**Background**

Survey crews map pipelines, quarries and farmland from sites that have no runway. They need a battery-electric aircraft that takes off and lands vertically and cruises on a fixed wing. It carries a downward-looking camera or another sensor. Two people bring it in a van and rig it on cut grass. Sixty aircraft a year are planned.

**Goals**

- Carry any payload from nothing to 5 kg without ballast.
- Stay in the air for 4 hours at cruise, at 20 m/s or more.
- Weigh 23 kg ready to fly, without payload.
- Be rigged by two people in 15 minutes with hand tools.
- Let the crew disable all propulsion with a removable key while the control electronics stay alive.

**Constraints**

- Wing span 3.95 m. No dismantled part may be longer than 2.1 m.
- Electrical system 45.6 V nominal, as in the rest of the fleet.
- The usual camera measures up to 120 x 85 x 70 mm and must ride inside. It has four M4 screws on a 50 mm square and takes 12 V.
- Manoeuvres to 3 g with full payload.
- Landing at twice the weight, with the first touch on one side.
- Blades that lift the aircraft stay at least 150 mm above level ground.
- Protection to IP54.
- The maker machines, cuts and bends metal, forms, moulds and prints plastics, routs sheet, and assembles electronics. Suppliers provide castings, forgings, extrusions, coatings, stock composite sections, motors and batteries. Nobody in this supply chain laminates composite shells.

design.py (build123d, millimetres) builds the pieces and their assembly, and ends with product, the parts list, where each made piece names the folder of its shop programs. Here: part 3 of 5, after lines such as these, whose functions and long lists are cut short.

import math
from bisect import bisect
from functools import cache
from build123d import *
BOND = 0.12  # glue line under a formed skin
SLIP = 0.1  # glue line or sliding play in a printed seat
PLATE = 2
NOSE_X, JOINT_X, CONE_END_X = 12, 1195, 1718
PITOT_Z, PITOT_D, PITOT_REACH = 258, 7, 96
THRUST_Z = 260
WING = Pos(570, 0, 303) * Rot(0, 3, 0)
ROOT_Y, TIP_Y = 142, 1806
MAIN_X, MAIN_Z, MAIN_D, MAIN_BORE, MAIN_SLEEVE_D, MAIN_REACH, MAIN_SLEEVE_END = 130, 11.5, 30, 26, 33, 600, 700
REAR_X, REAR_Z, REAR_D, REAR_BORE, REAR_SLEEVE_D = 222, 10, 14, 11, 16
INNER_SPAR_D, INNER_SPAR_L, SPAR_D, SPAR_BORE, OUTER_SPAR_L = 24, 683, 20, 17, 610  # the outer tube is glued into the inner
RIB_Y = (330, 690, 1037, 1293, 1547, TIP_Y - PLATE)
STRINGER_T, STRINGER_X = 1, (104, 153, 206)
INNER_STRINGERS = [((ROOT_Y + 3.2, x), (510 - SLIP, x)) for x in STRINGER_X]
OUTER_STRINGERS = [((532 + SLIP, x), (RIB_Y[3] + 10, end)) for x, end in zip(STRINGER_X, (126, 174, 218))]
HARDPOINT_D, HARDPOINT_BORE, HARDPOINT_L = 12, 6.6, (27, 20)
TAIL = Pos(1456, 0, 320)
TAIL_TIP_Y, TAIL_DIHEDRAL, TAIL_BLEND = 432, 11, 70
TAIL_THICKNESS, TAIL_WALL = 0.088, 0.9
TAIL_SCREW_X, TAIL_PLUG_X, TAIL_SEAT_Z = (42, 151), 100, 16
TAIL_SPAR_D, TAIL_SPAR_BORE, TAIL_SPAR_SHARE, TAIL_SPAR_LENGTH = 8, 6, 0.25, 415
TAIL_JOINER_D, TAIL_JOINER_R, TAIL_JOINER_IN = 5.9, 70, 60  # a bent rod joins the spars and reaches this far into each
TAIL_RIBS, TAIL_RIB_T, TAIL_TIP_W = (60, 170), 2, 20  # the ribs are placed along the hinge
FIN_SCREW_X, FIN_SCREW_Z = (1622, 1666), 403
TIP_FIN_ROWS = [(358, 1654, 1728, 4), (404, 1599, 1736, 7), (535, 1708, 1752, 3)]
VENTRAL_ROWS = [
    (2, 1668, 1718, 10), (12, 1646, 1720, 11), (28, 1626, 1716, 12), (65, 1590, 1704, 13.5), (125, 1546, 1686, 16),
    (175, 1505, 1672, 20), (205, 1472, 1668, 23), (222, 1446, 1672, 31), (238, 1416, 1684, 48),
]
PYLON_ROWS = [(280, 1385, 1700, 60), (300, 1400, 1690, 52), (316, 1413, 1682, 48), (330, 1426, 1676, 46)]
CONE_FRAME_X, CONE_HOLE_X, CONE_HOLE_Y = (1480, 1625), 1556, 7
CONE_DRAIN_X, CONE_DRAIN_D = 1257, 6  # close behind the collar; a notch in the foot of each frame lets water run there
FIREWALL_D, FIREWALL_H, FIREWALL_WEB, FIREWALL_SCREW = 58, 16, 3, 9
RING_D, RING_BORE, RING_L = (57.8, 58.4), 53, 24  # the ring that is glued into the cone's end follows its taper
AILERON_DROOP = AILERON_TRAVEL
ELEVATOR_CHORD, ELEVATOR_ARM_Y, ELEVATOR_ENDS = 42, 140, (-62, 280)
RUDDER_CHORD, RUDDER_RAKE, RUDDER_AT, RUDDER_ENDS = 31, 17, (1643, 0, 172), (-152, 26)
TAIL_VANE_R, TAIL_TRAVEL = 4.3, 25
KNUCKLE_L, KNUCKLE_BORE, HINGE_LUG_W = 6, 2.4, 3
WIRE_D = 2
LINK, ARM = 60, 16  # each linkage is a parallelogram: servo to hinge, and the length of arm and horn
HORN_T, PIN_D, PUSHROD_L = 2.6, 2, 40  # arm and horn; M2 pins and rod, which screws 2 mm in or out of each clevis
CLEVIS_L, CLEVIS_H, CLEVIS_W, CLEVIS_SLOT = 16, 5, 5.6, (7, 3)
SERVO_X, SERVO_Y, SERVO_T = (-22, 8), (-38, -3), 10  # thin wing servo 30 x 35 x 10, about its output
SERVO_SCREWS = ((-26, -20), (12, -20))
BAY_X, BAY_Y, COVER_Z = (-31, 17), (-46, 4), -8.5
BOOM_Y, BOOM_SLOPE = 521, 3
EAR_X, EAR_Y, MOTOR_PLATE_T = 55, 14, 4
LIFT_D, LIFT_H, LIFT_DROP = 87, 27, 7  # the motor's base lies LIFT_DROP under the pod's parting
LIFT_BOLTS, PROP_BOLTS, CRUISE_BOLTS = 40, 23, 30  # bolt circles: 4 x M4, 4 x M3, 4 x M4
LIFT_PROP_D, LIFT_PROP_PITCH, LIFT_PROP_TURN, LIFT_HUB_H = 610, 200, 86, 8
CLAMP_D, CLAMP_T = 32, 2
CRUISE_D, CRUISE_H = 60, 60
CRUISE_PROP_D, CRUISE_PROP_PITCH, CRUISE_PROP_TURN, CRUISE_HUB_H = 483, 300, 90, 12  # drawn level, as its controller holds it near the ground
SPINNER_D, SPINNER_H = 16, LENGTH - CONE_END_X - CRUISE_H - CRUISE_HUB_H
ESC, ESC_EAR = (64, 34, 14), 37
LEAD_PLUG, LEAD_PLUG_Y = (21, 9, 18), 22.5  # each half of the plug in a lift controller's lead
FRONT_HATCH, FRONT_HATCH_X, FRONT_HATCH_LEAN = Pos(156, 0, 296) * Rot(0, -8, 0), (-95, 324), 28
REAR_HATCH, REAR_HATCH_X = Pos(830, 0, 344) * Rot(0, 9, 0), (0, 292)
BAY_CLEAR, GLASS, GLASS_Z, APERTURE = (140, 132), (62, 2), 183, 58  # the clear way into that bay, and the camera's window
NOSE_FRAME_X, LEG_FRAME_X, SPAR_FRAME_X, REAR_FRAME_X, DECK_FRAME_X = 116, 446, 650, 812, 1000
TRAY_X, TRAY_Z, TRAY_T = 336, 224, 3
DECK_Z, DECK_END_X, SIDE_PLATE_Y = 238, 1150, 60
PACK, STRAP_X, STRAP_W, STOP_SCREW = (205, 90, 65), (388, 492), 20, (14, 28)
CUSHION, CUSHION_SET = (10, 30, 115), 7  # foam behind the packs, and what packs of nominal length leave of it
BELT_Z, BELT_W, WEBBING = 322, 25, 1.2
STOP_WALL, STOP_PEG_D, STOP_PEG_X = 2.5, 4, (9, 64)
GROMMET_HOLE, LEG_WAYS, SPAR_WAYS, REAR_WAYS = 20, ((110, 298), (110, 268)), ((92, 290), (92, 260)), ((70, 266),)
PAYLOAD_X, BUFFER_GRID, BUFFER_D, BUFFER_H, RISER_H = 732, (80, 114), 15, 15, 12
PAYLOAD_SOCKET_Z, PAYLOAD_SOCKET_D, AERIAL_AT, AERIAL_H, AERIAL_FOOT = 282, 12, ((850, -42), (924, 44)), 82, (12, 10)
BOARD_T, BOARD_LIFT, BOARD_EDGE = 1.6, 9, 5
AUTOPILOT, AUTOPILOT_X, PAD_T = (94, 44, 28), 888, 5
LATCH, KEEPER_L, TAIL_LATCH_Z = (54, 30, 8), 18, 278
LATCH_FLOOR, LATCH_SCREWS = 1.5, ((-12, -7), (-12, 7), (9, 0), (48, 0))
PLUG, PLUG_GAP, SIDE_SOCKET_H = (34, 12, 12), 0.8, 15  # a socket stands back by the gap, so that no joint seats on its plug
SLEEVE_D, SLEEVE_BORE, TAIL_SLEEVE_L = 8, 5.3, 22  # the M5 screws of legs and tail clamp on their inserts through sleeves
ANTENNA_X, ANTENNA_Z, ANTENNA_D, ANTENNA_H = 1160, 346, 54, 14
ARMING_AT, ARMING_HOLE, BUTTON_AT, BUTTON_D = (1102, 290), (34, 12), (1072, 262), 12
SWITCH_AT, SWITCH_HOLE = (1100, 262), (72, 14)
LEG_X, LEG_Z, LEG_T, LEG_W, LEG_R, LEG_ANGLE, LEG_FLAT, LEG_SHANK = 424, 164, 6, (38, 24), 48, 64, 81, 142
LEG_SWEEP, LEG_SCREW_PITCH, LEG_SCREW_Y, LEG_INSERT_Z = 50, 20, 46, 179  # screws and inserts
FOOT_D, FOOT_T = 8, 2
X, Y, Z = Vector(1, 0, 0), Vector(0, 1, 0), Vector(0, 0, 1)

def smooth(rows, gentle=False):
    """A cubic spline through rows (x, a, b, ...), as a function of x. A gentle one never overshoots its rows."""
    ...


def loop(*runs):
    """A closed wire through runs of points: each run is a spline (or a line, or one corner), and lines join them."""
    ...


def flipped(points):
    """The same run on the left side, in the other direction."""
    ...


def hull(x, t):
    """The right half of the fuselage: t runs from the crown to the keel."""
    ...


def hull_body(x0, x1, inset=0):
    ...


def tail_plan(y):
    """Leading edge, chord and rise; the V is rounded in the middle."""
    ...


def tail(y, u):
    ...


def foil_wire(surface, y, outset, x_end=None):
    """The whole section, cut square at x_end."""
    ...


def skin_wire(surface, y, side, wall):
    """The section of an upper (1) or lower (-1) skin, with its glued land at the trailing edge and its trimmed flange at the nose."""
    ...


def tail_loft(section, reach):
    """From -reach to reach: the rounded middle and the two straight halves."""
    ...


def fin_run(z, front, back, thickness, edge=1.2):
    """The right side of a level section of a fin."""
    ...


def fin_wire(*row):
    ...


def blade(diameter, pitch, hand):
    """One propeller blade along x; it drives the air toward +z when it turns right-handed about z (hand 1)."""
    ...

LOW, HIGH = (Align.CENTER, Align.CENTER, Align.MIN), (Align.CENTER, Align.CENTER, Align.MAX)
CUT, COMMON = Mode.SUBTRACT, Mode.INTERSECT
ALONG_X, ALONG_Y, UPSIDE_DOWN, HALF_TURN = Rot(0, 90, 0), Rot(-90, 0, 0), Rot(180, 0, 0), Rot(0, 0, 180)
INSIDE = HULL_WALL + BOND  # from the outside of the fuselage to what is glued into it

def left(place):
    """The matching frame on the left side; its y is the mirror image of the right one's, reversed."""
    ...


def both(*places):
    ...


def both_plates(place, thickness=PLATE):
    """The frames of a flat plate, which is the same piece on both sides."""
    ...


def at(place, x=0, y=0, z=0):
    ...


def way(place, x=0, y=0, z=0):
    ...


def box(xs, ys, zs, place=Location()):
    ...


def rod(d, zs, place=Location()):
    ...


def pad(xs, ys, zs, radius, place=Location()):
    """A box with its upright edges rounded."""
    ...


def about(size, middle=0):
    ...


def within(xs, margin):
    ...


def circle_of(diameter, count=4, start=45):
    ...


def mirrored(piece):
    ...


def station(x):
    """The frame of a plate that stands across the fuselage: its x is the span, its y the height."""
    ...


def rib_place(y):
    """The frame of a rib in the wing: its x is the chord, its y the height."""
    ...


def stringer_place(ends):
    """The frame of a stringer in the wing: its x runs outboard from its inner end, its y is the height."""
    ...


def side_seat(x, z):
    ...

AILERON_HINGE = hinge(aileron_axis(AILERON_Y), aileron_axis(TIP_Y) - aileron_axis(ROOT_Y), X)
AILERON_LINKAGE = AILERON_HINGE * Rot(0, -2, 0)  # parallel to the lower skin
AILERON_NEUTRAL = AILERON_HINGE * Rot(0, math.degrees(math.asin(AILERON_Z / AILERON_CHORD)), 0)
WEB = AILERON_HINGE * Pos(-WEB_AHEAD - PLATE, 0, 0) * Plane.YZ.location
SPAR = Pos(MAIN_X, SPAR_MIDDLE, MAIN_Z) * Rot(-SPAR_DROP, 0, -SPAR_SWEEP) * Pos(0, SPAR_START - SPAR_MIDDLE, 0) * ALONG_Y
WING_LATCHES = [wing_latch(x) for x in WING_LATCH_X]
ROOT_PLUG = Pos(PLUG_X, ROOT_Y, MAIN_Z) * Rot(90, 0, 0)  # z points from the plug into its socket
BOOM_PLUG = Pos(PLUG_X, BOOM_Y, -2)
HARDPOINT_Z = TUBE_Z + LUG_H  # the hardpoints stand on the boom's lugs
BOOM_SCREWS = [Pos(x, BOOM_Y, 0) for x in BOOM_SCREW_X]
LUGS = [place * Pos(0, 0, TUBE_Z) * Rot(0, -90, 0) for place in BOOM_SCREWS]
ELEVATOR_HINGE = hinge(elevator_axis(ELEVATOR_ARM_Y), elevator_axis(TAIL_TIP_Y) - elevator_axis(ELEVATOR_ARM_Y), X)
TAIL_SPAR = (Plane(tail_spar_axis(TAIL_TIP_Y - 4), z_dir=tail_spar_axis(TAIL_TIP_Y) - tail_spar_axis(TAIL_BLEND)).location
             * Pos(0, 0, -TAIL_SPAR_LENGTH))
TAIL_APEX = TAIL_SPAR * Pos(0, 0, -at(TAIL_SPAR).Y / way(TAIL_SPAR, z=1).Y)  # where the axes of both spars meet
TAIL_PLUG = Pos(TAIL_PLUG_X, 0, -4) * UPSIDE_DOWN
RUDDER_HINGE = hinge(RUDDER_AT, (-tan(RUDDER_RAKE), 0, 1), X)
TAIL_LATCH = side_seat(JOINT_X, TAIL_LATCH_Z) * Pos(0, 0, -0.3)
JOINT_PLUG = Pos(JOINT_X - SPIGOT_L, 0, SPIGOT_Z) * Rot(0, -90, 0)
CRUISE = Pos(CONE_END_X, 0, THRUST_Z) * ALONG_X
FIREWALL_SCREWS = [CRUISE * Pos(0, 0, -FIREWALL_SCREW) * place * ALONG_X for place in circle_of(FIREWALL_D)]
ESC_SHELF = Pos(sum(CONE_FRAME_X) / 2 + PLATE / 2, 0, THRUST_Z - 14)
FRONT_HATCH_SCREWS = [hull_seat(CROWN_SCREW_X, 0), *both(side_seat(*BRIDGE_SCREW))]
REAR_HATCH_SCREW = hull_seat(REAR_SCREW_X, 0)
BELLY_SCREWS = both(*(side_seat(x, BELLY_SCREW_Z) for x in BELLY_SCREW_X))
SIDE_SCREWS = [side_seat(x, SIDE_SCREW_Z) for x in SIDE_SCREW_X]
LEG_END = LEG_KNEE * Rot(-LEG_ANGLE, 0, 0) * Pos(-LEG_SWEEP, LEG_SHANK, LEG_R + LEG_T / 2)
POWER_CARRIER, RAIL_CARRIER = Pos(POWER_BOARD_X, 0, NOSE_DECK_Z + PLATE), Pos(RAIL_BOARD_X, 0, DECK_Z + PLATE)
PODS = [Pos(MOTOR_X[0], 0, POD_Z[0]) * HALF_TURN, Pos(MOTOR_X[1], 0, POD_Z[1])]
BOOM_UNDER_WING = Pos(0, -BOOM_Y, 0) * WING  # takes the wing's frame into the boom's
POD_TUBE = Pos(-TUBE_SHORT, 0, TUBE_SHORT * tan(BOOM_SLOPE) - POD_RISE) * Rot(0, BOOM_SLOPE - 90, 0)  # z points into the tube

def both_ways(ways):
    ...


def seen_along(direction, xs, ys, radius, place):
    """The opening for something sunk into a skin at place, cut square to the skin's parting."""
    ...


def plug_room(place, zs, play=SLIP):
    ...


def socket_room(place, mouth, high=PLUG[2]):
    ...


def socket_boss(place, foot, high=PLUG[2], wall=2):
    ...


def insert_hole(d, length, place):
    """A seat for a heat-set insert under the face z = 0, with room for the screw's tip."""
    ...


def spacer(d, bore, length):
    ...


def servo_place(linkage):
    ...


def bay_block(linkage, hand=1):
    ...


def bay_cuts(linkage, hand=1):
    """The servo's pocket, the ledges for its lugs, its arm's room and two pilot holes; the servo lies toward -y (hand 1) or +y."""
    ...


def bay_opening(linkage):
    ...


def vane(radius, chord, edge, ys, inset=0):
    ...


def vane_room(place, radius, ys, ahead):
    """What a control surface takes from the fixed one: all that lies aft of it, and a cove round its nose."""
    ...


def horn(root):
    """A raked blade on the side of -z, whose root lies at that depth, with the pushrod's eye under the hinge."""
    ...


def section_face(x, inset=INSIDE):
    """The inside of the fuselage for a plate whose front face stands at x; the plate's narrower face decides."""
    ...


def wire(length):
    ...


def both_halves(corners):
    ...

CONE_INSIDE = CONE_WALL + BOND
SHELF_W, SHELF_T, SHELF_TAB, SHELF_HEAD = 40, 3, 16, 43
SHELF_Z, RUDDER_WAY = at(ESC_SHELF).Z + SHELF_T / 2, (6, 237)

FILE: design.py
def make_rear_cone_frame():
    """The shelf slides out through it with the controller on top."""
    with BuildPart() as part:
        with BuildSketch():
            add(section_face(CONE_FRAME_X[1], CONE_INSIDE))
            with Locations((0, THRUST_Z + 7)):
                RectangleRounded(ESC[1] + 2, 26, 8, mode=CUT)
            with Locations((0, SHELF_Z)):
                Rectangle(ESC[1] + 2, 18, align=LOW[1:], mode=CUT)
                SlotOverall(SHELF_W + 3.6, SHELF_T + 0.25, mode=CUT)
                Circle(4, mode=CUT)  # for the tips of the controller's screws
            with Locations((0, hull(CONE_FRAME_X[1], 1).Z)):
                Circle(CONE_DRAIN_D, mode=CUT)
        extrude(amount=PLATE)
    return part.part


def make_controller_shelf():
    """It cools the cruise controller behind the vents. It lies in slots of both frames, and the firewall's rim shuts it in."""
    front, rear = (x - at(ESC_SHELF).X for x in (CONE_FRAME_X[0] + PLATE + SLIP, CONE_END_X - FIREWALL_H - SLIP))
    with BuildPart() as part:
        with BuildSketch():
            with Locations((rear, 0)):
                RectangleRounded(rear - front, SHELF_W, 2, align=(Align.MAX, Align.CENTER))
                RectangleRounded(8, SHELF_HEAD, 1, align=(Align.MAX, Align.CENTER))
            with Locations((front, 0)):
                RectangleRounded(12, SHELF_TAB, 2)
            with Locations((-55, 0), (58, 0), (92, 0), (126, 0)):
                RectangleRounded(24, 26, 8, mode=CUT)
        extrude(amount=SHELF_T)
        with GridLocations(2 * ESC_EAR, 0, 2, 1):
            Hole(1.5)
    return part.part


FIREWALL_PILOT, FIREWALL_CUP, FIREWALL_VENTS = RING_BORE - 0.06, 45, 35


def make_cone_ring():
    """It spreads the pusher's loads into the skin through its glue. The firewall's screws bear on it, and touch no plastic."""
    with BuildPart() as part:
        with Locations((0, 0, -FIREWALL_WEB)):
            Cone(RING_D[1] / 2, RING_D[0] / 2, RING_L, align=HIGH)
        Hole(RING_BORE / 2)
        chamfer(part.faces().sort_by(Axis.Z)[-1].inner_wires()[0].edges(), 0.5)
        add([rod(3.2, (-5, 1), CRUISE.inverse() * place) for place in FIREWALL_SCREWS], mode=CUT)
    return part.part


def make_firewall():
    """A cup, open toward the nose, that is piloted in the ring and pushes on it with its flange; the motor's face is z = 0."""
    with BuildPart() as part:
        Cylinder(FIREWALL_D / 2, FIREWALL_WEB, align=HIGH)
        Cylinder(FIREWALL_PILOT / 2, FIREWALL_H, align=HIGH)
        chamfer(part.edges().filter_by(GeomType.CIRCLE).sort_by(Axis.Z)[0], 0.8)
        add(rod(FIREWALL_CUP, (-FIREWALL_H, -FIREWALL_WEB)), mode=CUT)
        Hole(7)
        with Locations(*circle_of(CRUISE_BOLTS)):
            Hole(2.25)
        with Locations(*circle_of(FIREWALL_VENTS, start=0)):
            Hole(4.5)
        add([rod(3, (-8, 1), CRUISE.inverse() * place) for place in FIREWALL_SCREWS], mode=CUT)
    return part.part


SPINNER_FLANGE, SPINNER_ROUND, SPINNER_TIP = 3, 22, 5


def make_spinner():
    """Its flange clamps the pusher to the motor's bell."""
    with BuildPart() as part:
        with BuildSketch(Plane.XZ):
            with BuildLine():
                Polyline((0, SPINNER_H), (0, 0), (CLAMP_D / 2, 0), (CLAMP_D / 2, SPINNER_FLANGE), (SPINNER_D / 2, SPINNER_FLANGE), (SPINNER_D / 2, SPINNER_ROUND))
                TangentArc((SPINNER_D / 2, SPINNER_ROUND), (SPINNER_TIP / 2, SPINNER_H), tangent=(0, 1))
                Line((SPINNER_TIP / 2, SPINNER_H), (0, SPINNER_H))
            make_face()
        revolve(axis=Axis.Z)
        with Locations(*circle_of(PROP_BOLTS)):
            Hole(1.7)
    return part.part


def tail_body(reach, outset):
    return tail_loft(lambda y: foil_wire(tail, y, outset, sum(tail_plan(y)[:2]) - 12 if outset < 0 else None), reach)


TAIL_INSERTS = [TAIL * Pos(x, 0, TAIL_SEAT_Z - TAIL_SLEEVE_L) for x in TAIL_SCREW_X]


def make_pylon():
    """Glued on the cone; the tailplane's screws go into its inserts, and its socket takes the tail's plug."""
    with BuildPart() as hollow:
        add(Solid.extrude(Face(fin_wire(280, 1450, 1655, 38, 8)), Z * 29))
        add([*(rod(16, (-40, 10), place) for place in TAIL_INSERTS), socket_boss(TAIL * TAIL_PLUG, -10, wall=1.5)], mode=CUT)
    with BuildPart() as part:
        add(Solid.make_loft([fin_wire(*row) for row in PYLON_ROWS]))
        add(hollow.part, mode=CUT)
        add(TAIL * Pos(-0.5, 0, 0) * tail_body(80, TAIL_WALL + BOND), mode=CUT)
        add(box((at(TAIL, tail_plan(0)[0] - 1.7).X, 1720), about(80), (at(TAIL).Z + 5, 350)), mode=CUT)
        add([cut for place in TAIL_INSERTS for cut in insert_hole(5, 8, place)], mode=CUT)
        add([rod(SLEEVE_D + 0.5, (0, 10), place) for place in TAIL_INSERTS], mode=CUT)
        add([socket_room(TAIL * TAIL_PLUG, 8), pad(about(PLUG[0] - 8), about(24), (3, 40), 3, TAIL * TAIL_PLUG)], mode=CUT)
        add(hull_body(1360, CONE_END_X, -BOND), mode=CUT)
    return part.part


RUDDER_WIRE = (RUDDER_ENDS[0] - 18, RUDDER_ENDS[1] + 10)


def make_ventral_fin():
    """The rear foot. It is hollow, and the rudder's servo lies in an open bay in its right side."""
    rows = smooth(VENTRAL_ROWS)
    with BuildPart() as hollow:
        add(Solid.make_loft([fin_wire(z, rows(z)[0] + 7, min(rows(z)[1] - 46, 1622), rows(z)[2] - 3.6, 5) for z in (70, 110, 150, 185, 215, 240)]))
        add(bay_block(RUDDER_HINGE, -1), mode=CUT)
    with BuildPart() as part:
        add(Solid.make_loft([fin_wire(z, *rows(z)) for z in (2, 8, 18, 35, 60, 90, 120, 150, 175, 195, 212, 226, 238)]))
        add(hollow.part, mode=CUT)
        add(vane_room(RUDDER_HINGE, TAIL_VANE_R, RUDDER_ENDS, 3.2), mode=CUT)
        add(bay_cuts(RUDDER_HINGE, -1), mode=CUT)
        add([rod(WIRE_D + 0.15, (RUDDER_WIRE[0] - 20, RUDDER_WIRE[1]), RUDDER_HINGE * ALONG_Y),
             rod(7, (-SERVO_Y[0], 75), servo_place(RUDDER_HINGE) * Pos(-10, 0, 0) * ALONG_Y)], mode=CUT)
        add(hull_body(1360, CONE_END_X, -BOND), mode=CUT)
    return part.part


def tail_vane(chord, ends, lugs=()):
    """A hollow control surface with its horn, open at both ends for the powder. The wire bears only in short knuckles, each with a funnel
    on both sides: at the ends, under the horn, and beside the notch for each lug."""
    def solid(ys):
        return vane(TAIL_VANE_R, chord, 2 * TAIL_WALL, ys)

    notch, nose = HINGE_LUG_W + 1.2, box((-10, 6), about(800), about(20))
    knuckles = [*within(ends, KNUCKLE_L / 2), 0, *(y for lug in lugs for y in about(notch + KNUCKLE_L, lug))]
    with BuildPart() as part:
        add(solid(ends))
        add(vane(TAIL_VANE_R, chord, 2 * TAIL_WALL, within(ends, -1), 1), mode=CUT)
        add([solid(about(KNUCKLE_L)), horn(3.3), *(solid(about(KNUCKLE_L, y)) & nose for y in knuckles if y), *(solid(about(notch, y)) & nose for y in lugs)])
        add([rod(KNUCKLE_BORE, within(ends, -1), ALONG_Y), *(box((-10, 4.5), about(notch, y), about(20)) for y in lugs)], mode=CUT)
        with Locations(*(Pos(0, y, 0) * Rot(turn, 0, 0) * Pos(0, 0, KNUCKLE_L / 2) for y in knuckles for turn in (-90, 90))):
            Cone(KNUCKLE_BORE / 2, KNUCKLE_BORE / 2 + 1.5, 1.5, align=HIGH, mode=CUT)
    return part.part


def make_rudder():
    return tail_vane(RUDDER_CHORD, RUDDER_ENDS)


def make_rudder_wire():
    return wire(RUDDER_WIRE[1] - RUDDER_WIRE[0])


# ---------------------------------------------------------------- tailplane, in its own frame

ELEVATOR_WIRE = (ELEVATOR_ENDS[0] - 10, ELEVATOR_ENDS[1] + 14)


def tail_skin(side):
    return tail_loft(lambda y: skin_wire(tail, y, side, TAIL_WALL), TAIL_TIP_Y)


def tail_openings(side):
    gap = seen_along(Z, (-3.8, 70), within(ELEVATOR_ENDS, -2.6), 3.2, ELEVATOR_HINGE * Pos(0, 0, 0.6 + side * TAIL_VANE_R))
    screws = [rod(12.6 if side > 0 else SLEEVE_D + 0.8, (-20, 40), Pos(x, 0, 0)) for x in TAIL_SCREW_X]
    bay = bay_opening(ELEVATOR_HINGE)
    return [gap, gap.mirror(Plane.XZ), *screws, *([] if side > 0 else [bay, bay.mirror(Plane.XZ), plug_room(TAIL_PLUG, (-12, 12), 0.5)])]


def make_tail_upper_skin():
    with BuildPart() as part:
        add(tail_skin(1))
        add(tail_openings(1), mode=CUT)
    return part.part


def make_tail_lower_skin():
    with BuildPart() as part:
        add(tail_skin(-1))
        add(tail_openings(-1), mode=CUT)
    return part.part

# Inside the tailplane

def make_tail_block():
    """The middle of the tailplane: screw bosses, the plug, a trough for the joiner that runs on into both spars' sockets, servo bays and hinge lugs."""
    back = at(ELEVATOR_HINGE, 0, ELEVATOR_ENDS[0]).X + 20
    along, trough, apex = way(TAIL_SPAR, z=1), TAIL_JOINER_D + 0.4, at(TAIL_APEX)
    leg = Plane(at(TAIL_SPAR), along.cross(Z), along).location
    right = [bay_block(ELEVATOR_HINGE), rod(TAIL_SPAR_D + 4, (-20, 110), TAIL_SPAR), box(about(4, TAIL_SCREW_X[1]), (0, 100), (-20, 50)),
             box((-150, 20), (ELEVATOR_ENDS[0] - 13, ELEVATOR_ENDS[0] - 1), (-20, 20), ELEVATOR_HINGE) & box((150, 300), (0, 200), (-50, 80)),
             box((-170, 20), (ELEVATOR_ENDS[0] - 4, ELEVATOR_ENDS[0] - 1), (-20, 20), ELEVATOR_HINGE),
             box((-LINK - 15, -LINK + 15), (ELEVATOR_ENDS[0] - 2, BAY_Y[0]), (-20, 20), ELEVATOR_HINGE)]
    cuts = [*bay_cuts(ELEVATOR_HINGE), *vane_room(ELEVATOR_HINGE, TAIL_VANE_R, ELEVATOR_ENDS, 3.6),
            rod(trough, (-22, 1), leg), box(about(trough), (-30, 0), (-22, TAIL_JOINER_IN + 4), leg),
            rod(TAIL_SPAR_D + 2 * SLIP, (0, 200), TAIL_SPAR), rod(WIRE_D + 0.15, (ELEVATOR_WIRE[0], 0), ELEVATOR_HINGE * ALONG_Y),
            rod(7, (-110, SERVO_Y[0]), servo_place(ELEVATOR_HINGE) * Pos(-14, 0, 0) * ALONG_Y)]
    with BuildPart() as part:
        add([box((0, back), about(5), (-20, 30)), plug_room(TAIL_PLUG, (-30, 10), 2), *(rod(16, (-20, 30), Pos(x, 0, 0)) for x in TAIL_SCREW_X)])
        add([box((apex.X - 4, apex.X + 13), about(52), (-20, 30)), *right, *(solid.mirror(Plane.XZ) for solid in right)])
        add(tail_body(170, -BOND), mode=COMMON)
        add([rod(12, (8, TAIL_SEAT_Z), Pos(x, 0, 0)) for x in TAIL_SCREW_X])
        add([box((apex.X - 0.5, apex.X + 9), about(40), (-1, 30)), *cuts, *(solid.mirror(Plane.XZ) for solid in cuts)], mode=CUT)
        # The plug's leads rise with it through windows that are open below
        add([plug_room(TAIL_PLUG, (-PLUG[2], 10)), box(about(PLUG[0] - 14), about(30), (-PLUG[2] + 1, 10), TAIL_PLUG),
             *(rod(SLEEVE_D + 2 * SLIP, (-20, 30), Pos(x, 0, 0)) for x in TAIL_SCREW_X)], mode=CUT)
    return part.part


TAIL_JOINER_ENDS = both(TAIL_SPAR * Pos(0, 0, TAIL_JOINER_IN))


def make_tail_joiner():
    """It carries the tailplane's bending across the middle."""
    with BuildPart() as part:
        with BuildLine() as path:
            FilletPolyline(at(TAIL_JOINER_ENDS[0]), at(TAIL_APEX), at(TAIL_JOINER_ENDS[1]), radius=TAIL_JOINER_R)
        with BuildSketch(Plane(TAIL_JOINER_ENDS[0])):
            Circle(TAIL_JOINER_D / 2)
        sweep(path=path.line)
        chamfer(part.faces().filter_by(GeomType.PLANE).edges(), 0.5)
    return part.part


@cache
def make_tail_web_right():
    """It closes the skins ahead of the ruddervator. Its two ribs tie them to the spar, and each ends in a lug for the hinge wire."""
    face = -TAIL_VANE_R - 0.9
    with BuildPart() as part:
        add(box((face - TAIL_RIB_T, face), (ELEVATOR_ENDS[0] - 1 + SLIP, ELEVATOR_ENDS[1]), about(30), ELEVATOR_HINGE))
        for y in TAIL_RIBS:
            place = ELEVATOR_HINGE * Pos(0, y, 0)
            add([box((-170, face), about(TAIL_RIB_T), about(30), place), box((face - 1, 0), about(HINGE_LUG_W), about(5), place),
                 rod(6, about(HINGE_LUG_W), place * ALONG_Y)])
        add(tail_body(TAIL_TIP_Y - TAIL_TIP_W - SLIP, -BOND), mode=COMMON)
        add([rod(TAIL_SPAR_D + 3 * SLIP, (0, TAIL_SPAR_LENGTH), TAIL_SPAR), rod(KNUCKLE_BORE, ELEVATOR_ENDS, ELEVATOR_HINGE * ALONG_Y)], mode=CUT)
    return part.part


def make_tail_web_left():
    return mirrored(make_tail_web_right())


def make_tail_sleeve():
    """Its lower end also places the tailplane on the pylon."""
    return spacer(SLEEVE_D, SLEEVE_BORE, TAIL_SLEEVE_L)


FIN_SEAT_Y = TAIL_TIP_Y + SLIP
FIN_SCREWS = [Pos(x, FIN_SEAT_Y + 3.5, FIN_SCREW_Z) * ALONG_Y for x in FIN_SCREW_X]


@cache
def make_tail_tip_right():
    """It takes the spar's end, the hinge wire and the tip fin's screws."""
    with BuildPart() as part:
        add(box((100, 300), (TAIL_TIP_Y - TAIL_TIP_W, TAIL_TIP_Y + 1), (0, 150)))
        add(tail_body(TAIL_TIP_Y, -BOND), mode=COMMON)
        add(vane_room(ELEVATOR_HINGE, TAIL_VANE_R, ELEVATOR_ENDS, 3.6), mode=CUT)
        add([rod(TAIL_SPAR_D + 2 * SLIP, (300, TAIL_SPAR_LENGTH + 0.3), TAIL_SPAR), rod(WIRE_D + 0.15, (200, 330), ELEVATOR_HINGE * ALONG_Y),
             *(rod(2.3, (-14, 0), TAIL.inverse() * place) for place in FIN_SCREWS)], mode=CUT)
    return part.part


def make_tail_tip_left():
    return mirrored(make_tail_tip_right())


@cache
def make_tip_fin_right():
    """Flat on its inner side, where it lies on the tailplane's tip."""
    def section(*row):
        run = [Vector(p.X, FIN_SEAT_Y + 1 + 2 * p.Y, p.Z) for p in fin_run(*row[:3], row[3] - 1, 0.2)]
        return loop(run, [Vector(p.X, FIN_SEAT_Y, p.Z) for p in (run[-1], run[0])])

    with BuildPart() as part:
        add(Solid.make_loft([section(*row) for row in TIP_FIN_ROWS], ruled=True))
        add([cut for place in FIN_SCREWS for cut in (rod(3.2, (-5, 1), place), rod(6.2, (0, 8), place))], mode=CUT)
    return part.part


def make_tip_fin_left():
    return mirrored(make_tip_fin_right())


@cache
def make_ruddervator_right():
    return tail_vane(ELEVATOR_CHORD, ELEVATOR_ENDS, TAIL_RIBS)


def make_ruddervator_left():
    return mirrored(make_ruddervator_right())


def make_tail_wire():
    return wire(ELEVATOR_WIRE[1] - ELEVATOR_WIRE[0])


# ---------------------------------------------------------------- bought parts

JOINER_PLAY = 0.7  # at each end: the wings stop on the sleeves, which meet end to end
REAR_REACH = BOOM_Y - JOINER_PLAY
# Carbon tubes: outside, bore, length
MAIN_JOINER, REAR_JOINER = (MAIN_D, MAIN_BORE, 2 * (MAIN_REACH - JOINER_PLAY)), (REAR_D, REAR_BORE, 2 * REAR_REACH)
INNER_SPAR, OUTER_SPAR = (INNER_SPAR_D, SPAR_D + SLIP, INNER_SPAR_L), (SPAR_D, SPAR_BORE, OUTER_SPAR_L)
# The sleeves of fuselage and wings are glued with both joiners in them, waxed, as the jig; the rear ones float by 0.3
CENTRE_MAIN_SLEEVE, WING_MAIN_SLEEVE = ((MAIN_SLEEVE_D, MAIN_D + SLIP, length) for length in (2 * ROOT_Y, MAIN_SLEEVE_END - ROOT_Y))
CENTRE_REAR_SLEEVE, WING_REAR_SLEEVE = ((REAR_SLEEVE_D, REAR_D + 3 * SLIP, length) for length in (2 * ROOT_Y, BOOM_Y - ROOT_Y))


def tube(d, bore, length):
    with BuildPart() as part:
        Cylinder(d / 2, length, align=LOW)
        Hole(bore / 2)
    return part.part


def carbon_tube(d, bore, length):
    """Sawn to length, with a lead-in ground on both ends."""
    with BuildPart() as part:
        Cylinder(d / 2, length, align=LOW)
        chamfer(part.edges().filter_by(GeomType.CIRCLE), 1 if d - bore > 2.95 else 0.3)
        Hole(bore / 2)
    return part.part


def screw(kind, d, length):
    """Cap, button, countersunk and pan-head screws; the face that bears on the work is z = 0, or the flat top of a countersunk head."""
    across, high = {("cap", 2): (3.8, 2), ("cap", 3): (5.5, 3), ("cap", 4): (7, 4), ("cap", 5): (8.5, 5), ("cap", 6): (10, 6), ("button", 3): (5.7, 1.65),
                    ("button", 4): (7.6, 2.2), ("button", 5): (9.5, 2.75), ("sunk", 4): (8.96, 0), ("pan", 2.2): (4.2, 1.8), ("pan", 2.9): (5.5, 2.4)}[kind, d]
    tip = [(0.1 * d, -length), (d / 2, 0.8 * d - length)] if kind == "pan" else [(0.38 * d, -length), (d / 2, 0.12 * d - length)]
    head = {"cap": [(d / 2, 0), (across / 2, 0), (across / 2, 0.9 * high), (0.45 * across, high)],
            "button": [(d / 2, 0), (across / 2, 0), (across / 2, 0.15 * high), (0.41 * across, 0.6 * high), (0.25 * across, high)],
            "sunk": [(d / 2, (d - across) / 2), (across / 2, 0)],
            "pan": [(d / 2, 0), (across / 2, 0), (across / 2, 0.58 * high), (0.33 * across, high)]}[kind]
    with BuildPart() as part:
        with BuildSketch(Plane.XZ):
            Polygon((0, -length), *tip, *head, (0, high), align=None)
        revolve(axis=Axis.Z)
        with BuildSketch(Plane.XY.offset(high)):
            RegularPolygon(d * (0.42 if kind == "cap" else 0.3), 6, major_radius=False)
        extrude(amount=-0.35 * d, mode=CUT)
    return part.part


def insert(d, length):
    with BuildPart() as part:
        Cylinder(d / 2 + 0.5, length, align=HIGH)
        Hole(d / 2)
    return part.part


def dowel(d, length):
    with BuildPart() as part:
        Cylinder(d / 2, length, align=LOW)
        chamfer(part.edges().filter_by(GeomType.CIRCLE), d / 10)
    return part.part


def nut(d, locking=False):
    """A hexagon nut; a locking one has a nylon ring on top."""
    flats, high, with_ring = {2: (4, 1.6, 2.2), 4: (7, 3.2, 5)}[d]
    with BuildPart() as part:
        with BuildSketch():
            RegularPolygon(flats / 2, 6, major_radius=False)
        extrude(amount=high)
        if locking:
            Cylinder(0.46 * flats, with_ring, align=LOW)
        Hole(d / 2)
    return part.part


def make_pushrod():
    with BuildPart() as part:
        Cylinder(PIN_D / 2, PUSHROD_L, align=HIGH)
    return part.part


def make_clevis():
    """The pin lies along y; the rod screws in along x."""
    depth, width = CLEVIS_SLOT
    with BuildPart() as part:
        with BuildSketch(Plane.XZ), Locations((depth / 2, 0)):
            SlotCenterToCenter(depth, CLEVIS_H)
        extrude(amount=CLEVIS_W / 2, both=True)
        add(rod(CLEVIS_H - 0.4, (depth + 0.5, CLEVIS_L), ALONG_X))
        add([box((-5, depth), about(width), about(10)), rod(PIN_D, (depth + 1, CLEVIS_L), ALONG_X), rod(PIN_D + 0.05, about(10), ALONG_Y)], mode=CUT)
    return part.part


def make_grommet():
    with BuildPart() as part:
        with Locations((0, 0, -1), (0, 0, PLATE + 1)):
            Cylinder(12.5, 2)
        fillet(part.edges().filter_by(GeomType.CIRCLE), 0.8)
        Cylinder(GROMMET_HOLE / 2, PLATE, align=LOW)
        Hole(7.5)
    return part.part


def washer(bore, d, thickness):
    return tube(d, bore, thickness)


def make_rubber_foot():
    with BuildPart() as part:
        Cylinder(FOOT_D / 2, FOOT_T, align=HIGH)
    return part.part


def make_buffer():
    """A stud below and a tapped hole above, both M4."""
    with BuildPart() as part:
        Cylinder(BUFFER_D / 2, BUFFER_H, align=LOW)
        Cylinder(2, 10, align=HIGH)
        add(rod(4, (BUFFER_H - 4, BUFFER_H)), mode=CUT)
    return part.part


def motor_base(flange, bolts, hub, hub_h, bearing):
    with BuildPart() as part:
        Cylinder(flange / 2, 5, align=LOW)
        Cylinder(hub / 2, hub_h, align=LOW)
        Hole(bearing / 2)
        with Locations(*circle_of(bolts)):
            Cylinder(2, 5, align=LOW, mode=CUT)
    return part.part


def motor_windings(hub, across, zs, teeth):
    with BuildPart() as part:
        with BuildSketch(Plane.XY.offset(zs[0])):
            Circle(across / 2)
            with PolarLocations(across / 2 - 4, teeth):
                Rectangle(14, 1.6, mode=CUT)
            Circle(hub / 2, mode=CUT)
        extrude(amount=zs[1] - zs[0])
    return part.part


def motor_bell(across, high, wall, hub, hub_z, shaft):
    """The magnets' ring, a spoked end and the shaft, which a collar holds under the lower bearing."""
    with BuildPart() as part:
        add(rod(across, (5.5, high - 1)))
        chamfer(part.edges().filter_by(GeomType.CIRCLE).sort_by(Axis.Z)[-1], 2)
        add(rod(across - 2 * wall, (5, high - 4)), mode=CUT)
        with PolarLocations((across / 2 - wall + hub / 2) / 2, 6):
            Cylinder((across / 2 - wall - hub / 2) / 2 - 2, 2 * high, align=LOW, mode=CUT)
        add([rod(hub, (hub_z, high)), rod(shaft - 0.04, (0.2, hub_z)), rod(shaft + 3, (0.2, 1.4)), rod(shaft + 3, (hub_z - 0.9, hub_z))])
    return part.part


LIFT_BEARING, LIFT_BEARING_Z = (21, 12, 5), (1.5, 13)
CRUISE_BEARING, CRUISE_BEARING_Z = (19, 8, 6), (1.5, 44)


def make_lift_base():
    return motor_base(72, LIFT_BOLTS, 26, 18, LIFT_BEARING[0])


def make_lift_windings():
    return motor_windings(26, LIFT_D - 8, (6.5, 18), 36)


def make_lift_bell():
    with BuildPart() as part:
        add(motor_bell(LIFT_D, LIFT_H, 3.5, 32, 19, LIFT_BEARING[1]))
        add(rod(10, (LIFT_H, LIFT_H + 4)))
        add([rod(3, (LIFT_H - 7, LIFT_H), place) for place in circle_of(PROP_BOLTS)], mode=CUT)
    return part.part


def make_cruise_base():
    return motor_base(CRUISE_D - 2, CRUISE_BOLTS, 23, 50, CRUISE_BEARING[0])


def make_cruise_windings():
    return motor_windings(23, CRUISE_D - 9, (10, 48), 12)


def make_cruise_bell():
    with BuildPart() as part:
        add(motor_bell(CRUISE_D, CRUISE_H, 4, 30, 51, CRUISE_BEARING[1]))
        add(rod(10, (CRUISE_H, CRUISE_H + 6)))
        add([rod(3, (CRUISE_H - 7, CRUISE_H), place) for place in circle_of(PROP_BOLTS)], mode=CUT)
    return part.part


def propeller(diameter, pitch, hand, hub, high):
    one = Pos(0, 0, high / 2) * blade(diameter, pitch, hand)
    with BuildPart() as part:
        Cylinder(hub / 2, high, align=LOW)
        add([one, HALF_TURN * one])
        add([rod(10.1, (-5, 20)), *(rod(3.2, (-5, 20), place) for place in circle_of(PROP_BOLTS))], mode=CUT)
    return part.part


def make_lift_propeller(hand):
    return propeller(LIFT_PROP_D, LIFT_PROP_PITCH, hand, 42, LIFT_HUB_H)


def make_pusher():
    return propeller(CRUISE_PROP_D, CRUISE_PROP_PITCH, -1, 34, CRUISE_HUB_H)


def make_controller():
    """A finned aluminium case with a lug at each end."""
    with BuildPart() as part:
        add([pad(about(ESC[0]), about(ESC[1]), (0, ESC[2]), 3), pad(about(2 * ESC_EAR + 8), about(9), (0, 2), 3)])
        with Locations((0, 0, ESC[2])), GridLocations(0, 4, 1, 7):
            Box(ESC[0] - 12, 2, 3, align=HIGH, mode=CUT)
        with GridLocations(2 * ESC_EAR, 0, 2, 1):
            Hole(1.7)
    return part.part


def make_servo_case():
    with BuildPart() as part:
        add(box(SERVO_X, SERVO_Y, about(SERVO_T)))
        fillet(part.edges().filter_by(Axis.Y), 1.5)
        add(pad((SERVO_SCREWS[0][0] - 3.5, SERVO_SCREWS[1][0] + 3.5), about(8, SERVO_SCREWS[0][1]), (-1, 1), 3))
        add([rod(5.1, (-9, 0), ALONG_Y), rod(7.2, (-9, -7), ALONG_Y), *(rod(2.4, (-2, 2), Pos(x, y, 0)) for x, y in SERVO_SCREWS)], mode=CUT)
    return part.part


def make_servo_arm():
    """The output shaft with its arm on the 25-tooth spline."""
    with BuildPart() as part:
        with BuildSketch(Plane.XZ):
            Circle(4)
            with Locations((0, -ARM / 2)):
                SlotCenterToCenter(ARM, 6, rotation=90)
            with Locations((0, -ARM)):
                Circle(PIN_D / 2 + 0.05, mode=CUT)
        extrude(amount=HORN_T / 2, both=True)
        add([rod(5, (-8.9, 2), ALONG_Y), rod(7, (-8.9, -7.1), ALONG_Y), rod(7, (-2.9, 0), ALONG_Y)])
    return part.part


def latch_tray(xs):
    with BuildPart() as part:
        add(pad((-KEEPER_L, LATCH[0]), about(LATCH[1]), (-LATCH[2], 0), 3))
        add(pad((1.2 - KEEPER_L, LATCH[0] - 1.2), about(LATCH[1] - 2.4), (LATCH_FLOOR - LATCH[2], 1), 2), mode=CUT)
        add([rod(3.2, (-10, 0), Pos(x, y, 0)) for x, y in LATCH_SCREWS], mode=CUT)
        add(box(xs, about(40), (-10, 1)), mode=COMMON)
    return part.part


def make_latch():
    """A sunk tray with its lever shut past centre; the bail, which screws in or out, reaches over the joint and round the keeper's lip."""
    with BuildPart() as part:
        add(latch_tray((0.3, 60)))
        add([pad((16, 42), about(19), (-2, 0), 2), box((16, 22), about(19), (-7, -1)), rod(3, about(LATCH[1] - 1), Pos(24, 0, -3) * ALONG_Y)])
        add([*(box((-6, 25), about(2.4, y), (-4.2, -1.8)) for y in (-11.3, 11.3)), box((-6, -3.55), about(24), (-4.2, -1.8))])
    return part.part


def make_keeper():
    with BuildPart() as part:
        add(latch_tray((-30, -0.3)))
        add(box((-3.5, -0.3), about(16), (-7, -0.5)))
    return part.part


CONTACTS = [(-11, 0, 6), (11, 0, 6), *((x, y, 1.2) for x in (-6, -2, 2, 6) for y in (-3, 0, 3))]


def make_plug():
    with BuildPart() as part:
        add(plug_room(Location(), (-PLUG[2], 0), 0))
        add([rod(d, (0, 7), Pos(x, y, 0)) for x, y, d in CONTACTS])
    return part.part


def make_socket(high=PLUG[2]):
    with BuildPart() as part:
        add(plug_room(Location(), (PLUG_GAP, PLUG_GAP + high), 0))
        add([rod(d + 0.1, (0, PLUG_GAP + 7.5), Pos(x, y, 0)) for x, y, d in CONTACTS], mode=CUT)
    return part.part


def make_lead_plug():
    """Its keyed nose points along x into the socket."""
    with BuildPart() as part:
        Box(*LEAD_PLUG, align=(Align.MAX, Align.CENTER, Align.MIN))
        add(lead_nose(0))
    return part.part


def lead_nose(play):
    plain = box((0, 8 + 5 * play), about(LEAD_PLUG[1] - 2.4 + 2 * play), (1.2 - play, LEAD_PLUG[2] - 1.2 + play))
    return plain.chamfer(2, None, plain.edges().filter_by(Axis.X).group_by(Axis.Z)[-1])


def make_lead_socket():
    with BuildPart() as part:
        Box(*LEAD_PLUG, align=(Align.MIN, Align.CENTER, Align.MIN))
        add(lead_nose(0.03), mode=CUT)
    return part.part


def make_pack():
    """Six pouch cells in shrink sleeve."""
    with BuildPart() as part:
        Box(*PACK, align=(Align.MAX, Align.CENTER, Align.MIN))
        fillet(part.edges(), 4)
    return part.part


def make_strap():
    """Webbing round the packs and the tray."""
    width, height = 2 * PACK[1], 2 * PACK[2] + TRAY_T
    with BuildPart() as part:
        with BuildSketch(Plane.YZ):
            with Locations((0, height / 2)):
                RectangleRounded(width + 2 * WEBBING, height + 2 * WEBBING, 1.5)
                RectangleRounded(width, height, 0.1, mode=CUT)
        extrude(amount=STRAP_W / 2, both=True)
    return part.part


def make_belt():
    """Webbing round the upper packs and behind the faces of both rear stops, where it is glued, so that it stays when it is opened."""
    side = PACK[1] + WEBBING
    corners = [(-PACK[0], side), (0, side), (CUSHION_SET + STOP_WALL, SIDE_PLATE_Y + CUSHION[1] / 2 + 5)]
    with BuildPart() as part:
        with BuildSketch():
            inside = Polygon(*both_halves(corners), align=None)
            offset(amount=WEBBING)
            add(inside, mode=CUT)
        extrude(amount=BELT_W / 2, both=True)
    return part.part


def make_cushion():
    with BuildPart() as part:
        Box(*CUSHION, align=(Align.MAX, Align.CENTER, Align.MIN))
    return part.part


def make_glass():
    with BuildPart() as part:
        Cylinder(GLASS[0] / 2, GLASS[1], align=LOW)
        chamfer(part.edges().filter_by(GeomType.CIRCLE), 0.2)
    return part.part


def make_payload_socket():
    """The payload's plug is keyed in it and locked by its coupling nut; the flange bears on z = 0."""
    with BuildPart() as part:
        add([rod(PAYLOAD_SOCKET_D, (-12, 10)), rod(16, (0, 2.5))])
        add(rod(9, (3, 10)) - box((3.5, 5), about(1.5), (3, 10)), mode=CUT)
    return part.part


def make_aerial():
    """A whip on a foot with an M4 stud; its coax leaves the foot's side."""
    with BuildPart() as part:
        Cylinder(3, AERIAL_H, align=LOW)
        fillet(part.edges().filter_by(GeomType.CIRCLE).sort_by(Axis.Z)[-1], 2)
        Cylinder(AERIAL_FOOT[0] / 2, AERIAL_FOOT[1], align=LOW)
        Cylinder(2, 9, align=HIGH)
    return part.part


def case(size):
    """A small cased unit with a connector bay at each end."""
    with BuildPart() as part:
        add(pad(about(size[0]), about(size[1]), (0, size[2]), 3))
        chamfer(part.faces().sort_by(Axis.Z)[-1].edges(), 1)
        add([box(about(3, x), about(size[1] - 10), (3, 7)) for x in about(size[0])], mode=CUT)
    return part.part


def make_autopilot():
    with BuildPart() as part:
        add(case((*AUTOPILOT[:2], 14)))
        add(pad(about(38), about(38), (13, AUTOPILOT[2]), 4))
        with Locations((0, 0, 14)), GridLocations(66, 12, 2, 3):
            Box(16, 5, 4, align=HIGH, mode=CUT)
    return part.part


def make_antenna():
    with BuildPart() as part:
        Cylinder(ANTENNA_D / 2, ANTENNA_H, align=LOW)
        fillet(part.edges().filter_by(GeomType.CIRCLE).sort_by(Axis.Z)[-1], 7)
        chamfer(part.edges().filter_by(GeomType.CIRCLE).sort_by(Axis.Z)[0], 2.5)
    return part.part


def make_pitot():
    """Its z runs aft from the tip; four static holes lie round it."""
    with BuildPart() as part:
        Cylinder(PITOT_D / 2, PITOT_REACH + 34, align=LOW)
        fillet(part.edges().filter_by(GeomType.CIRCLE).sort_by(Axis.Z)[0], 2)
        Hole(1.2)
        add([rod(0.8, (-0.6, 1), Pos(0, 0, 30) * place * ALONG_X) for place in circle_of(PITOT_D)], mode=CUT)
    return part.part


def make_arming_plug():
    with BuildPart() as part:
        add([pad(about(ARMING_HOLE[0]), about(ARMING_HOLE[1]), (-9, 0), 3), pad(about(44), about(20), (0, 2), 5), pad(about(32), about(12), (2, 8), 3)])
        chamfer(part.faces().sort_by(Axis.Z)[-1].edges(), 1.5)
    return part.part


def make_switch():
    with BuildPart() as part:
        add([pad(about(SWITCH_HOLE[0]), about(SWITCH_HOLE[1]), (-10, 0), 3), pad(about(SWITCH_HOLE[0] + 12), about(20), (0, 1.2), 4)])
        add(pad((-30, 30), about(10), (-3, 2), 2), mode=CUT)
        add(pad((-28, -6), about(8), (-3, 1.2), 2))
    return part.part


def make_button():
    with BuildPart() as part:
        add([rod(BUTTON_D, (-14, 0)), rod(BUTTON_D + 2.5, (0, 1.5)), rod(8, (1.5, 2.5))])
    return part.part


# ---------------------------------------------------------------- where the copies stand

SIDES = ("right", "left")
BOOMS = [Pos(0, BOOM_Y, 0), Pos(0, -BOOM_Y, 0)]
POD_PLACES = [side * pod for side in BOOMS for pod in PODS]
ROTOR_NAMES, ROTOR_HANDS = ("front right rotor", "rear right rotor", "front left rotor", "rear left rotor"), (-1, 1, 1, -1)
PLATES = [pod * Pos(0, 0, -LIFT_DROP) for pod in POD_PLACES]
LIFTS = [Pos(plate.position) * UPSIDE_DOWN for plate in PLATES]
ROTORS = [lift * Rot(0, 0, -LIFT_PROP_TURN) for lift in LIFTS]
PUSHER = CRUISE * Rot(0, 0, CRUISE_PROP_TURN)
CONTROLLERS = [*(plate * Pos(0, 0, MOTOR_PLATE_T) for plate in PLATES), ESC_SHELF * Pos(0, 0, SHELF_T)]
LATCHES = [*both(*(WING * place for place in WING_LATCHES)), *both(TAIL_LATCH)]
PLUGS, BOOM_PLUGS = [*both(WING * ROOT_PLUG), JOINT_PLUG], both(WING * BOOM_PLUG)
LEAD_PLUGS = [place * Pos(0, LEAD_PLUG_Y, 0) for place in CONTROLLERS[:4]]
BOOM_LUGS = [side * BOOM_UNDER_WING * lug for side in BOOMS for lug in LUGS]
RIBS = [both_plates(WING * rib_place(y)) for y in RIB_Y]
WEBS = both_plates(WING * WEB)
STRINGER_NAMES = [f"{where} stringer {k}" for where in ("Inner", "Outer") for k in (1, 2, 3)]
STRINGERS = [both_plates(WING * stringer_place(ends), STRINGER_T) for ends in (*INNER_STRINGERS, *OUTER_STRINGERS)]
BOOM_SEATS = both(*(WING * place * Pos(0, 0, HARDPOINT_Z + length) for place, length in zip(BOOM_SCREWS, HARDPOINT_L)))
AILERONS = both(WING * AILERON_NEUTRAL * Rot(0, AILERON_DROOP, 0))
HATCH_SCREWS = [*FRONT_HATCH_SCREWS, REAR_HATCH_SCREW]
HATCH_INSERTS = [place * Pos(0, 0, -INSIDE - 0.1 * (k > 0)) for k, place in enumerate(HATCH_SCREWS)]
BOARDS = [POWER_CARRIER * Pos(0, 0, BOARD_LIFT), RAIL_CARRIER * Pos(0, 0, BOARD_LIFT)]
GROMMETS = [station(x) * Pos(y, z, 0) for x, ways in ((LEG_FRAME_X, LEG_WAYS), (SPAR_FRAME_X, SPAR_WAYS), (REAR_FRAME_X, REAR_WAYS)) for y, z in both_ways(ways)]
TAPES = {"Nose tape": "Nose ledge", "Bridge tape": "Hatch bridge", "Spine tape": "Spine ledge", "Collar tape": "Joint collar"}  # and what each is stuck on
ON_DECK = Pos(0, 0, DECK_Z + PLATE)

# Each linkage: its name, its hinge, the angle it stands at, and whether its servo lies toward +y
LINKAGES = [
    ("right aileron", WING * AILERON_LINKAGE, AILERON_DROOP, False), ("left aileron", left(WING * AILERON_LINKAGE), AILERON_DROOP, True),
    ("right ruddervator", TAIL * ELEVATOR_HINGE, 0, False), ("left ruddervator", left(TAIL * ELEVATOR_HINGE), 0, True),
    ("rudder", RUDDER_HINGE, 0, True),
]
SERVOS = [servo_place(place) * Rot(180 * turned, 0, 0) for _, place, _, turned in LINKAGES]
ARMS = [servo_place(place) * Rot(0, angle, 0) * Rot(0, 0, 180 * turned) for _, place, angle, turned in LINKAGES]
RODS = [place * Pos(-LINK / 2 - ARM * math.sin(math.radians(angle)), 0, -ARM * math.cos(math.radians(angle))) * Rot(0, 0, 180 * turned)
        for _, place, angle, turned in LINKAGES]
CLEVISES = [place * Rot(0, turn, 0) * Pos(-LINK / 2, 0, 0) for place in RODS for turn in (0, 180)]
SERVO_SCREW_PLACES = [servo_place(place) * Pos(x, -y if turned else y, -1 if name == "rudder" else COVER_Z + 1) * UPSIDE_DOWN
                      for name, place, _, turned in LINKAGES for x, y in SERVO_SCREWS]


def xyz(vector):
    return [round(v, 3) for v in Vector(vector)]


def n(name, *numbers):
    """The names of copies."""
    return [f"{name}-{k}" for k in numbers or (1,)]


def run(name, count, group=1):
    """The names of the count copies that belong to one group."""
    return n(name, *range((group - 1) * count + 1, group * count + 1))


def put(names, direction=None, travel=60):
    return {"put": names} if direction is None else {"put": names, "from": xyz(direction), "travel": travel}


def handed(k):
    """Takes a point or direction of the right side to side k: 1 is right, 2 is left."""
    return lambda v: Vector(v) if k == 1 else flipped([Vector(v)])[0]


def pushrod_steps(k):
    ends = [put(n(name, end), way(CLEVISES[end - 1], -1), 20) for name in ("Rod nut", "Clevis") for end in (2 * k - 1, 2 * k)]
    return {"group": f"pushrod {k}", "steps": [put(n("Pushrod", k)), *ends]}


def linkage_steps(k, cover=None):
    """Servo, cover and screws go in from outside; the clevises are slid over arm and horn and pinned from the side."""
    out, beside = way(LINKAGES[k - 1][1], z=-1), way(RODS[k - 1], y=1)
    screws = run("Servo screw", 2, k) if cover else run("Rudder servo screw", 2)
    return [put(n("Servo", k) + n("Servo arm", k), out), *([put(cover, out)] if cover else []), put(screws, out, 30),
            put([f"@pushrod {k}"], out, 30), *({"put": run(name, 2, k), "path": [xyz(beside * far), xyz(out * 40)]} for name, far in (("Clevis pin", 11), ("Pin nut", -4)))]


def wing_steps(k):
    side, h = SIDES[k - 1], handed(k)
    up, aft, out, spar, axis = (h(v) for v in (way(WING, z=1), way(WING, 1), Y, way(WING * SPAR, z=1), way(WING * AILERON_HINGE, y=1)))
    under = way(AILERONS[k - 1], z=-1)
    return [
        {"group": f"{side} aileron", "steps": [put(n("Aileron", k)), put(n("Aileron cap", 2 * k - 1), way(AILERONS[k - 1], y=1)),
                                               put(n("Aileron cap", 2 * k), way(AILERONS[k - 1], y=-1)), put(n("Aileron horn", k), under)]},
        {"group": f"{side} wing", "steps": [
            put(n(f"Root rib {side}")), put(n("Plug", k), -out), put(n("Wing main sleeve", k) + n("Wing rear sleeve", k), out),
            put(n("Rib 1", k), out, 420), put(n(f"Boom rib {side}"), out, 240), put(n("Front hardpoint", k) + n("Rear hardpoint", k), up),
            put(n("Side-entry socket", k), -up), put(n("Rib 2", k), out), put(n("Inner web", k), aft), put(n("Spar coupler", k), out, 130),
            put(n("Inner spar", k), spar, 130), put(n("Rib 3", k), spar, 300), put(n("Spar", k), spar, 120), put(n("Rib 4", k), spar, 560), put(n("Rib 5", k), spar, 300),
            put(n("Outer web", k), aft), put(n("Rib 6", k), spar), put([f"{name}-{k}" for name in STRINGER_NAMES], up), put(n(f"Servo frame {side}"), up),
            put(n(f"Wing upper skin {side}"), up), put(n(f"Wing lower skin {side}"), -up),
            put([f"@{side} aileron"], way(AILERONS[k - 1], 1), 100), put(n("Aileron wire", k), axis, 800), put(n(f"Winglet {side}"), spar),
            *linkage_steps(k, n(f"Servo cover {side}"))]},
    ]


def boom_steps(k):
    side, up, aft, pods = SIDES[k - 1], way(WING, z=1), way(WING, 1), (2 * k - 1, 2 * k)
    drives = [{"group": f"lift drive {pod}", "steps": [
        put(n("Motor plate", pod)), put([*n("Lift motor base", pod), *n("Lift motor windings", pod), *n("Lift motor bell", pod), *run("Lift motor bearing", 2, pod)], -Z),
        put(run("Lift motor screw", 4, pod), Z), put(n("Controller", pod), Z), put(run("Controller screw", 2, pod), Z),
        put(n("Lead plug", pod) + n("Lead socket", pod), Z)]} for pod in pods]
    return [*drives, {"group": f"{side} boom", "steps": [
        put(n("Boom tube", k)), put(run("Boom lug", 2, k), aft, 520), put(run("Lug dowel", 2, k), Y),
        *(put(n("Pod frame", pod), way(POD_PLACES[pod - 1] * POD_TUBE, z=-1)) for pod in pods), put(run("Pod dowel", 2, k), Y),
        put(n(f"Saddle {side}"), up), put(n("Side-entry plug", k), up), put(n("Boom lower skin", k), -Z), put(n("Boom upper skin", k), up),
        *(step for pod in pods for step in (put([f"@lift drive {pod}"], -Z), put(run("Plate screw", 4, pod), -Z)))]}]


def tail_steps():
    inner, outer = [], []
    for k, side in enumerate(SIDES, 1):
        h = handed(k)
        spar, hinge_line = h(way(TAIL_SPAR, z=1)), h(way(ELEVATOR_HINGE, y=1))
        inner += [put(n("Tail spar", k), spar, 180), put(n(f"Tail web {side}"), spar, 320), put(n(f"Tail tip {side}"), spar)]
        outer += [put(n(f"Ruddervator {side}"), h(way(ELEVATOR_HINGE, 1))), put(n("Tail wire", k), hinge_line, 400),
                  put(n(f"Tip fin {side}"), h(Y)), put(run("Fin screw", 2, k), h(Y)), *linkage_steps(k + 2, n(f"Servo cover {side}", 2))]
    return [{"group": "tailplane", "steps": [put(n("Tail block")), put(run("Tail sleeve", 2), Z), put(n("Side-entry plug", 3), -Z), put(n("Tail joiner"), Z), *inner,
                                             put(n("Tail upper skin"), Z, 120), put(n("Tail lower skin"), -Z, 120), *outer]}]


def cone_steps():
    return [
        {"group": "cone collar", "steps": [put(n("Cone collar")), put(n("Plug", 3), -X), put(run("Joint dowel", 2), -X)]},
        {"group": "shelf", "steps": [put(n("Controller shelf")), put(n("Controller", 5), Z), put(run("Controller screw", 2, 5), Z)]},
        {"group": "cruise drive", "steps": [
            put(n("Firewall")), put([*n("Cruise motor base"), *n("Cruise motor windings"), *n("Cruise motor bell"), *run("Cruise motor bearing", 2)], X),
            put(run("Cruise motor screw", 4), -X)]},
        {"group": "pylon", "steps": [put(n("Pylon")), put(run("Pylon insert", 2), Z), put(n("Socket", 4), Z)]},
        {"group": "ventral fin", "steps": [put(n("Ventral fin")), put(n("Rudder"), way(RUDDER_HINGE, 1)), put(n("Rudder wire"), way(RUDDER_HINGE, y=-1), 240),
                                           *linkage_steps(5), put(n("Foot", 3), -Z)]},
        {"group": "tail cone", "steps": [
            put(n("Cone shell right")), put(["@cone collar"], -Y, 120), put(n("Front cone frame") + n("Rear cone frame") + n("Cone ring"), -Y, 100),
            put(n("Cone shell left"), -Y, 100), put(["@pylon"], Z, 80), put(["@ventral fin"], -Z, 80), put(["@shelf"], X, 260), put(["@cruise drive"], X),
            *(put(n("Firewall screw", k), way(place, z=1), 30) for k, place in enumerate(FIREWALL_SCREWS, 1))]},
    ]

def fuselage_steps():
    def inserts(name, numbers, places):
        return [put(n(name, k), way(places[k - 1], z=1), 30) for k in numbers]

    return [
        *({"group": f"payload boss {k}", "steps": [put(n("Payload boss", k)), put(n("Payload insert", k), -Z)]} for k in range(1, 5)),
        {"group": "payload deck", "steps": [put(n("Payload deck")), *(put([f"@payload boss {k}"], Z) for k in range(1, 5))]},
        {"group": "payload mount", "steps": [put(n("Payload plate")), put(run("Riser", 4), -Z), put(run("Buffer", 4), -Z), put(run("Buffer washer", 4), Z),
                                             put(run("Buffer screw", 4), Z), put(run("Payload rail", 2), -Z), put(run("Buffer nut", 4), -Z)]},
        {"group": "belly cover", "steps": [put(n("Belly cover")), put(n("Camera window"), Z)]},
        {"group": "leg mount", "steps": [put(n("Leg mount")), put(run("Leg insert", 4), -Z)]},
        {"group": "stop bar", "steps": [put(n("Stop bar")), put(run("Stop insert", 2), Z)]},
        {"group": "frame", "steps": [
            put(n("Spar frame")), put(run("Side plate", 2), X), put(["@payload deck"], X, 200), put(n("Rear frame"), X), put(n("Payload socket"), -X, 30),
            put(n("Pack tray"), -X), put(n("Leg frame"), -Z, 200), put(["@leg mount"], -Z), put(["@stop bar"], -Z),
            put(n("Pack stop"), Z), put(run("Stop screw", 2), Z), put(run("Rear stop", 2), Z, 200), put(run("Cushion", 2), -X, 30),
            put(run("Grommet", len(GROMMETS)), X, 15), put(n("Avionics deck"), X), put(n("Deck frame"), -Z),
            put(n("Rail carrier"), Z), put(n("Rail board"), Z), put(n("Board screw", 7, 8, 9, 10), Z), put(n("Autopilot pad"), Z), put(n("Autopilot"), Z),
            put(n("Radio") + n("Receiver"), Z), put(run("Aerial", 2), Z), put(run("Aerial nut", 2), -Z)]},
        {"group": "nose deck", "steps": [
            put(n("Nose deck")), put(n("Deck rail right") + n("Deck rail left"), Z), put(n("Power carrier"), Z), put(n("Power board"), Z),
            put(run("Board screw", 6), Z), put(n("Airspeed sensor"), Z)]},
        {"group": "post", "steps": [put(n("Hatch post")), *inserts("Hatch insert", [1], HATCH_INSERTS)]},
        {"group": "bridge", "steps": [put(n("Hatch bridge")), *inserts("Hatch insert", [2, 3], HATCH_INSERTS)]},
        {"group": "belly rim", "steps": [put(n("Belly rim")), *inserts("Belly insert", range(1, 5), BELLY_SCREWS)]},
        {"group": "joint collar", "steps": [put(n("Joint collar")), put(n("Socket", 3), X), *inserts("Hatch insert", [4], HATCH_INSERTS)]},
        *({"group": f"{side} stub", "steps": [put(n(f"Wing stub {side}")), put(n("Socket", k), handed(k)(Y))]} for k, side in enumerate(SIDES, 1)),
        {"group": "legs", "steps": [put(n("Leg bow")), *(put(n(f"Shoe {side}"), handed(k)(way(LEG_END, -LEG_SWEEP, LEG_SHANK).normalized())) for k, side in enumerate(SIDES, 1)),
                                    put(run("Foot", 2), -Z)]},
        {"group": "front hatch", "steps": [put(n("Front hatch")), put(n("Front hatch frame"), way(FRONT_HATCH, z=-1))]},
        {"group": "rear hatch", "steps": [put(n("Rear hatch")), put(n("Hatch tongue"), way(REAR_HATCH, z=-1)), put(n("Rear hatch frame"), way(REAR_HATCH, z=-1))]},
        put(n("Fuselage shell right")),
        *(put([name], -Y, 300) for name in ("@frame", "@belly rim", "Nose frame-1", "@nose deck")),
        {"put": n("Front sill"), "path": [[0, -50, 0], [0, 0, 25], [0, -250, 0]]},  # over the relay
        *(put([name], -Y, 300) for name in ("Rear sill-1", "Nose ledge-1", "@bridge", "Spine ledge-1", "@joint collar", "Nose cap-1")),
        put(n("Fuselage shell left"), -Y, 200), put(["@post"], Z, 180),
        *(put(n("Side screw", k), way(place, z=1), 30) for k, place in enumerate(both(*SIDE_SCREWS), 1)),
        put(n("Centre main sleeve") + n("Centre rear sleeve"), Y, 320), put(["@right stub"], Y, 120), put(["@left stub"], -Y, 120),
        put(n("Pitot tube"), -X), put(n("Antenna base"), Z), put(n("Antenna"), Z), put(n("Switch"), way(side_seat(*SWITCH_AT), z=1), 30),
        put(n("Arming plug"), way(left(side_seat(*ARMING_AT)), z=1), 30), put(n("Button"), way(left(side_seat(*BUTTON_AT)), z=1), 30),
        put(n("Front gasket") + n("Rear gasket"), Z), put([f"{name}-1" for name in TAPES], Z), put(n("Leg pad"), -Z),
        put(run("Leg sleeve", 4), -Z), put(["@legs"], -Z), put(run("Leg screw", 4), -Z),
        put(["@payload mount"], -Z, 130), put(run("Rail screw", 4), -Z, 100), put(["@belly cover"], -Z), *inserts("Belly screw", range(1, 5), BELLY_SCREWS),
    ]
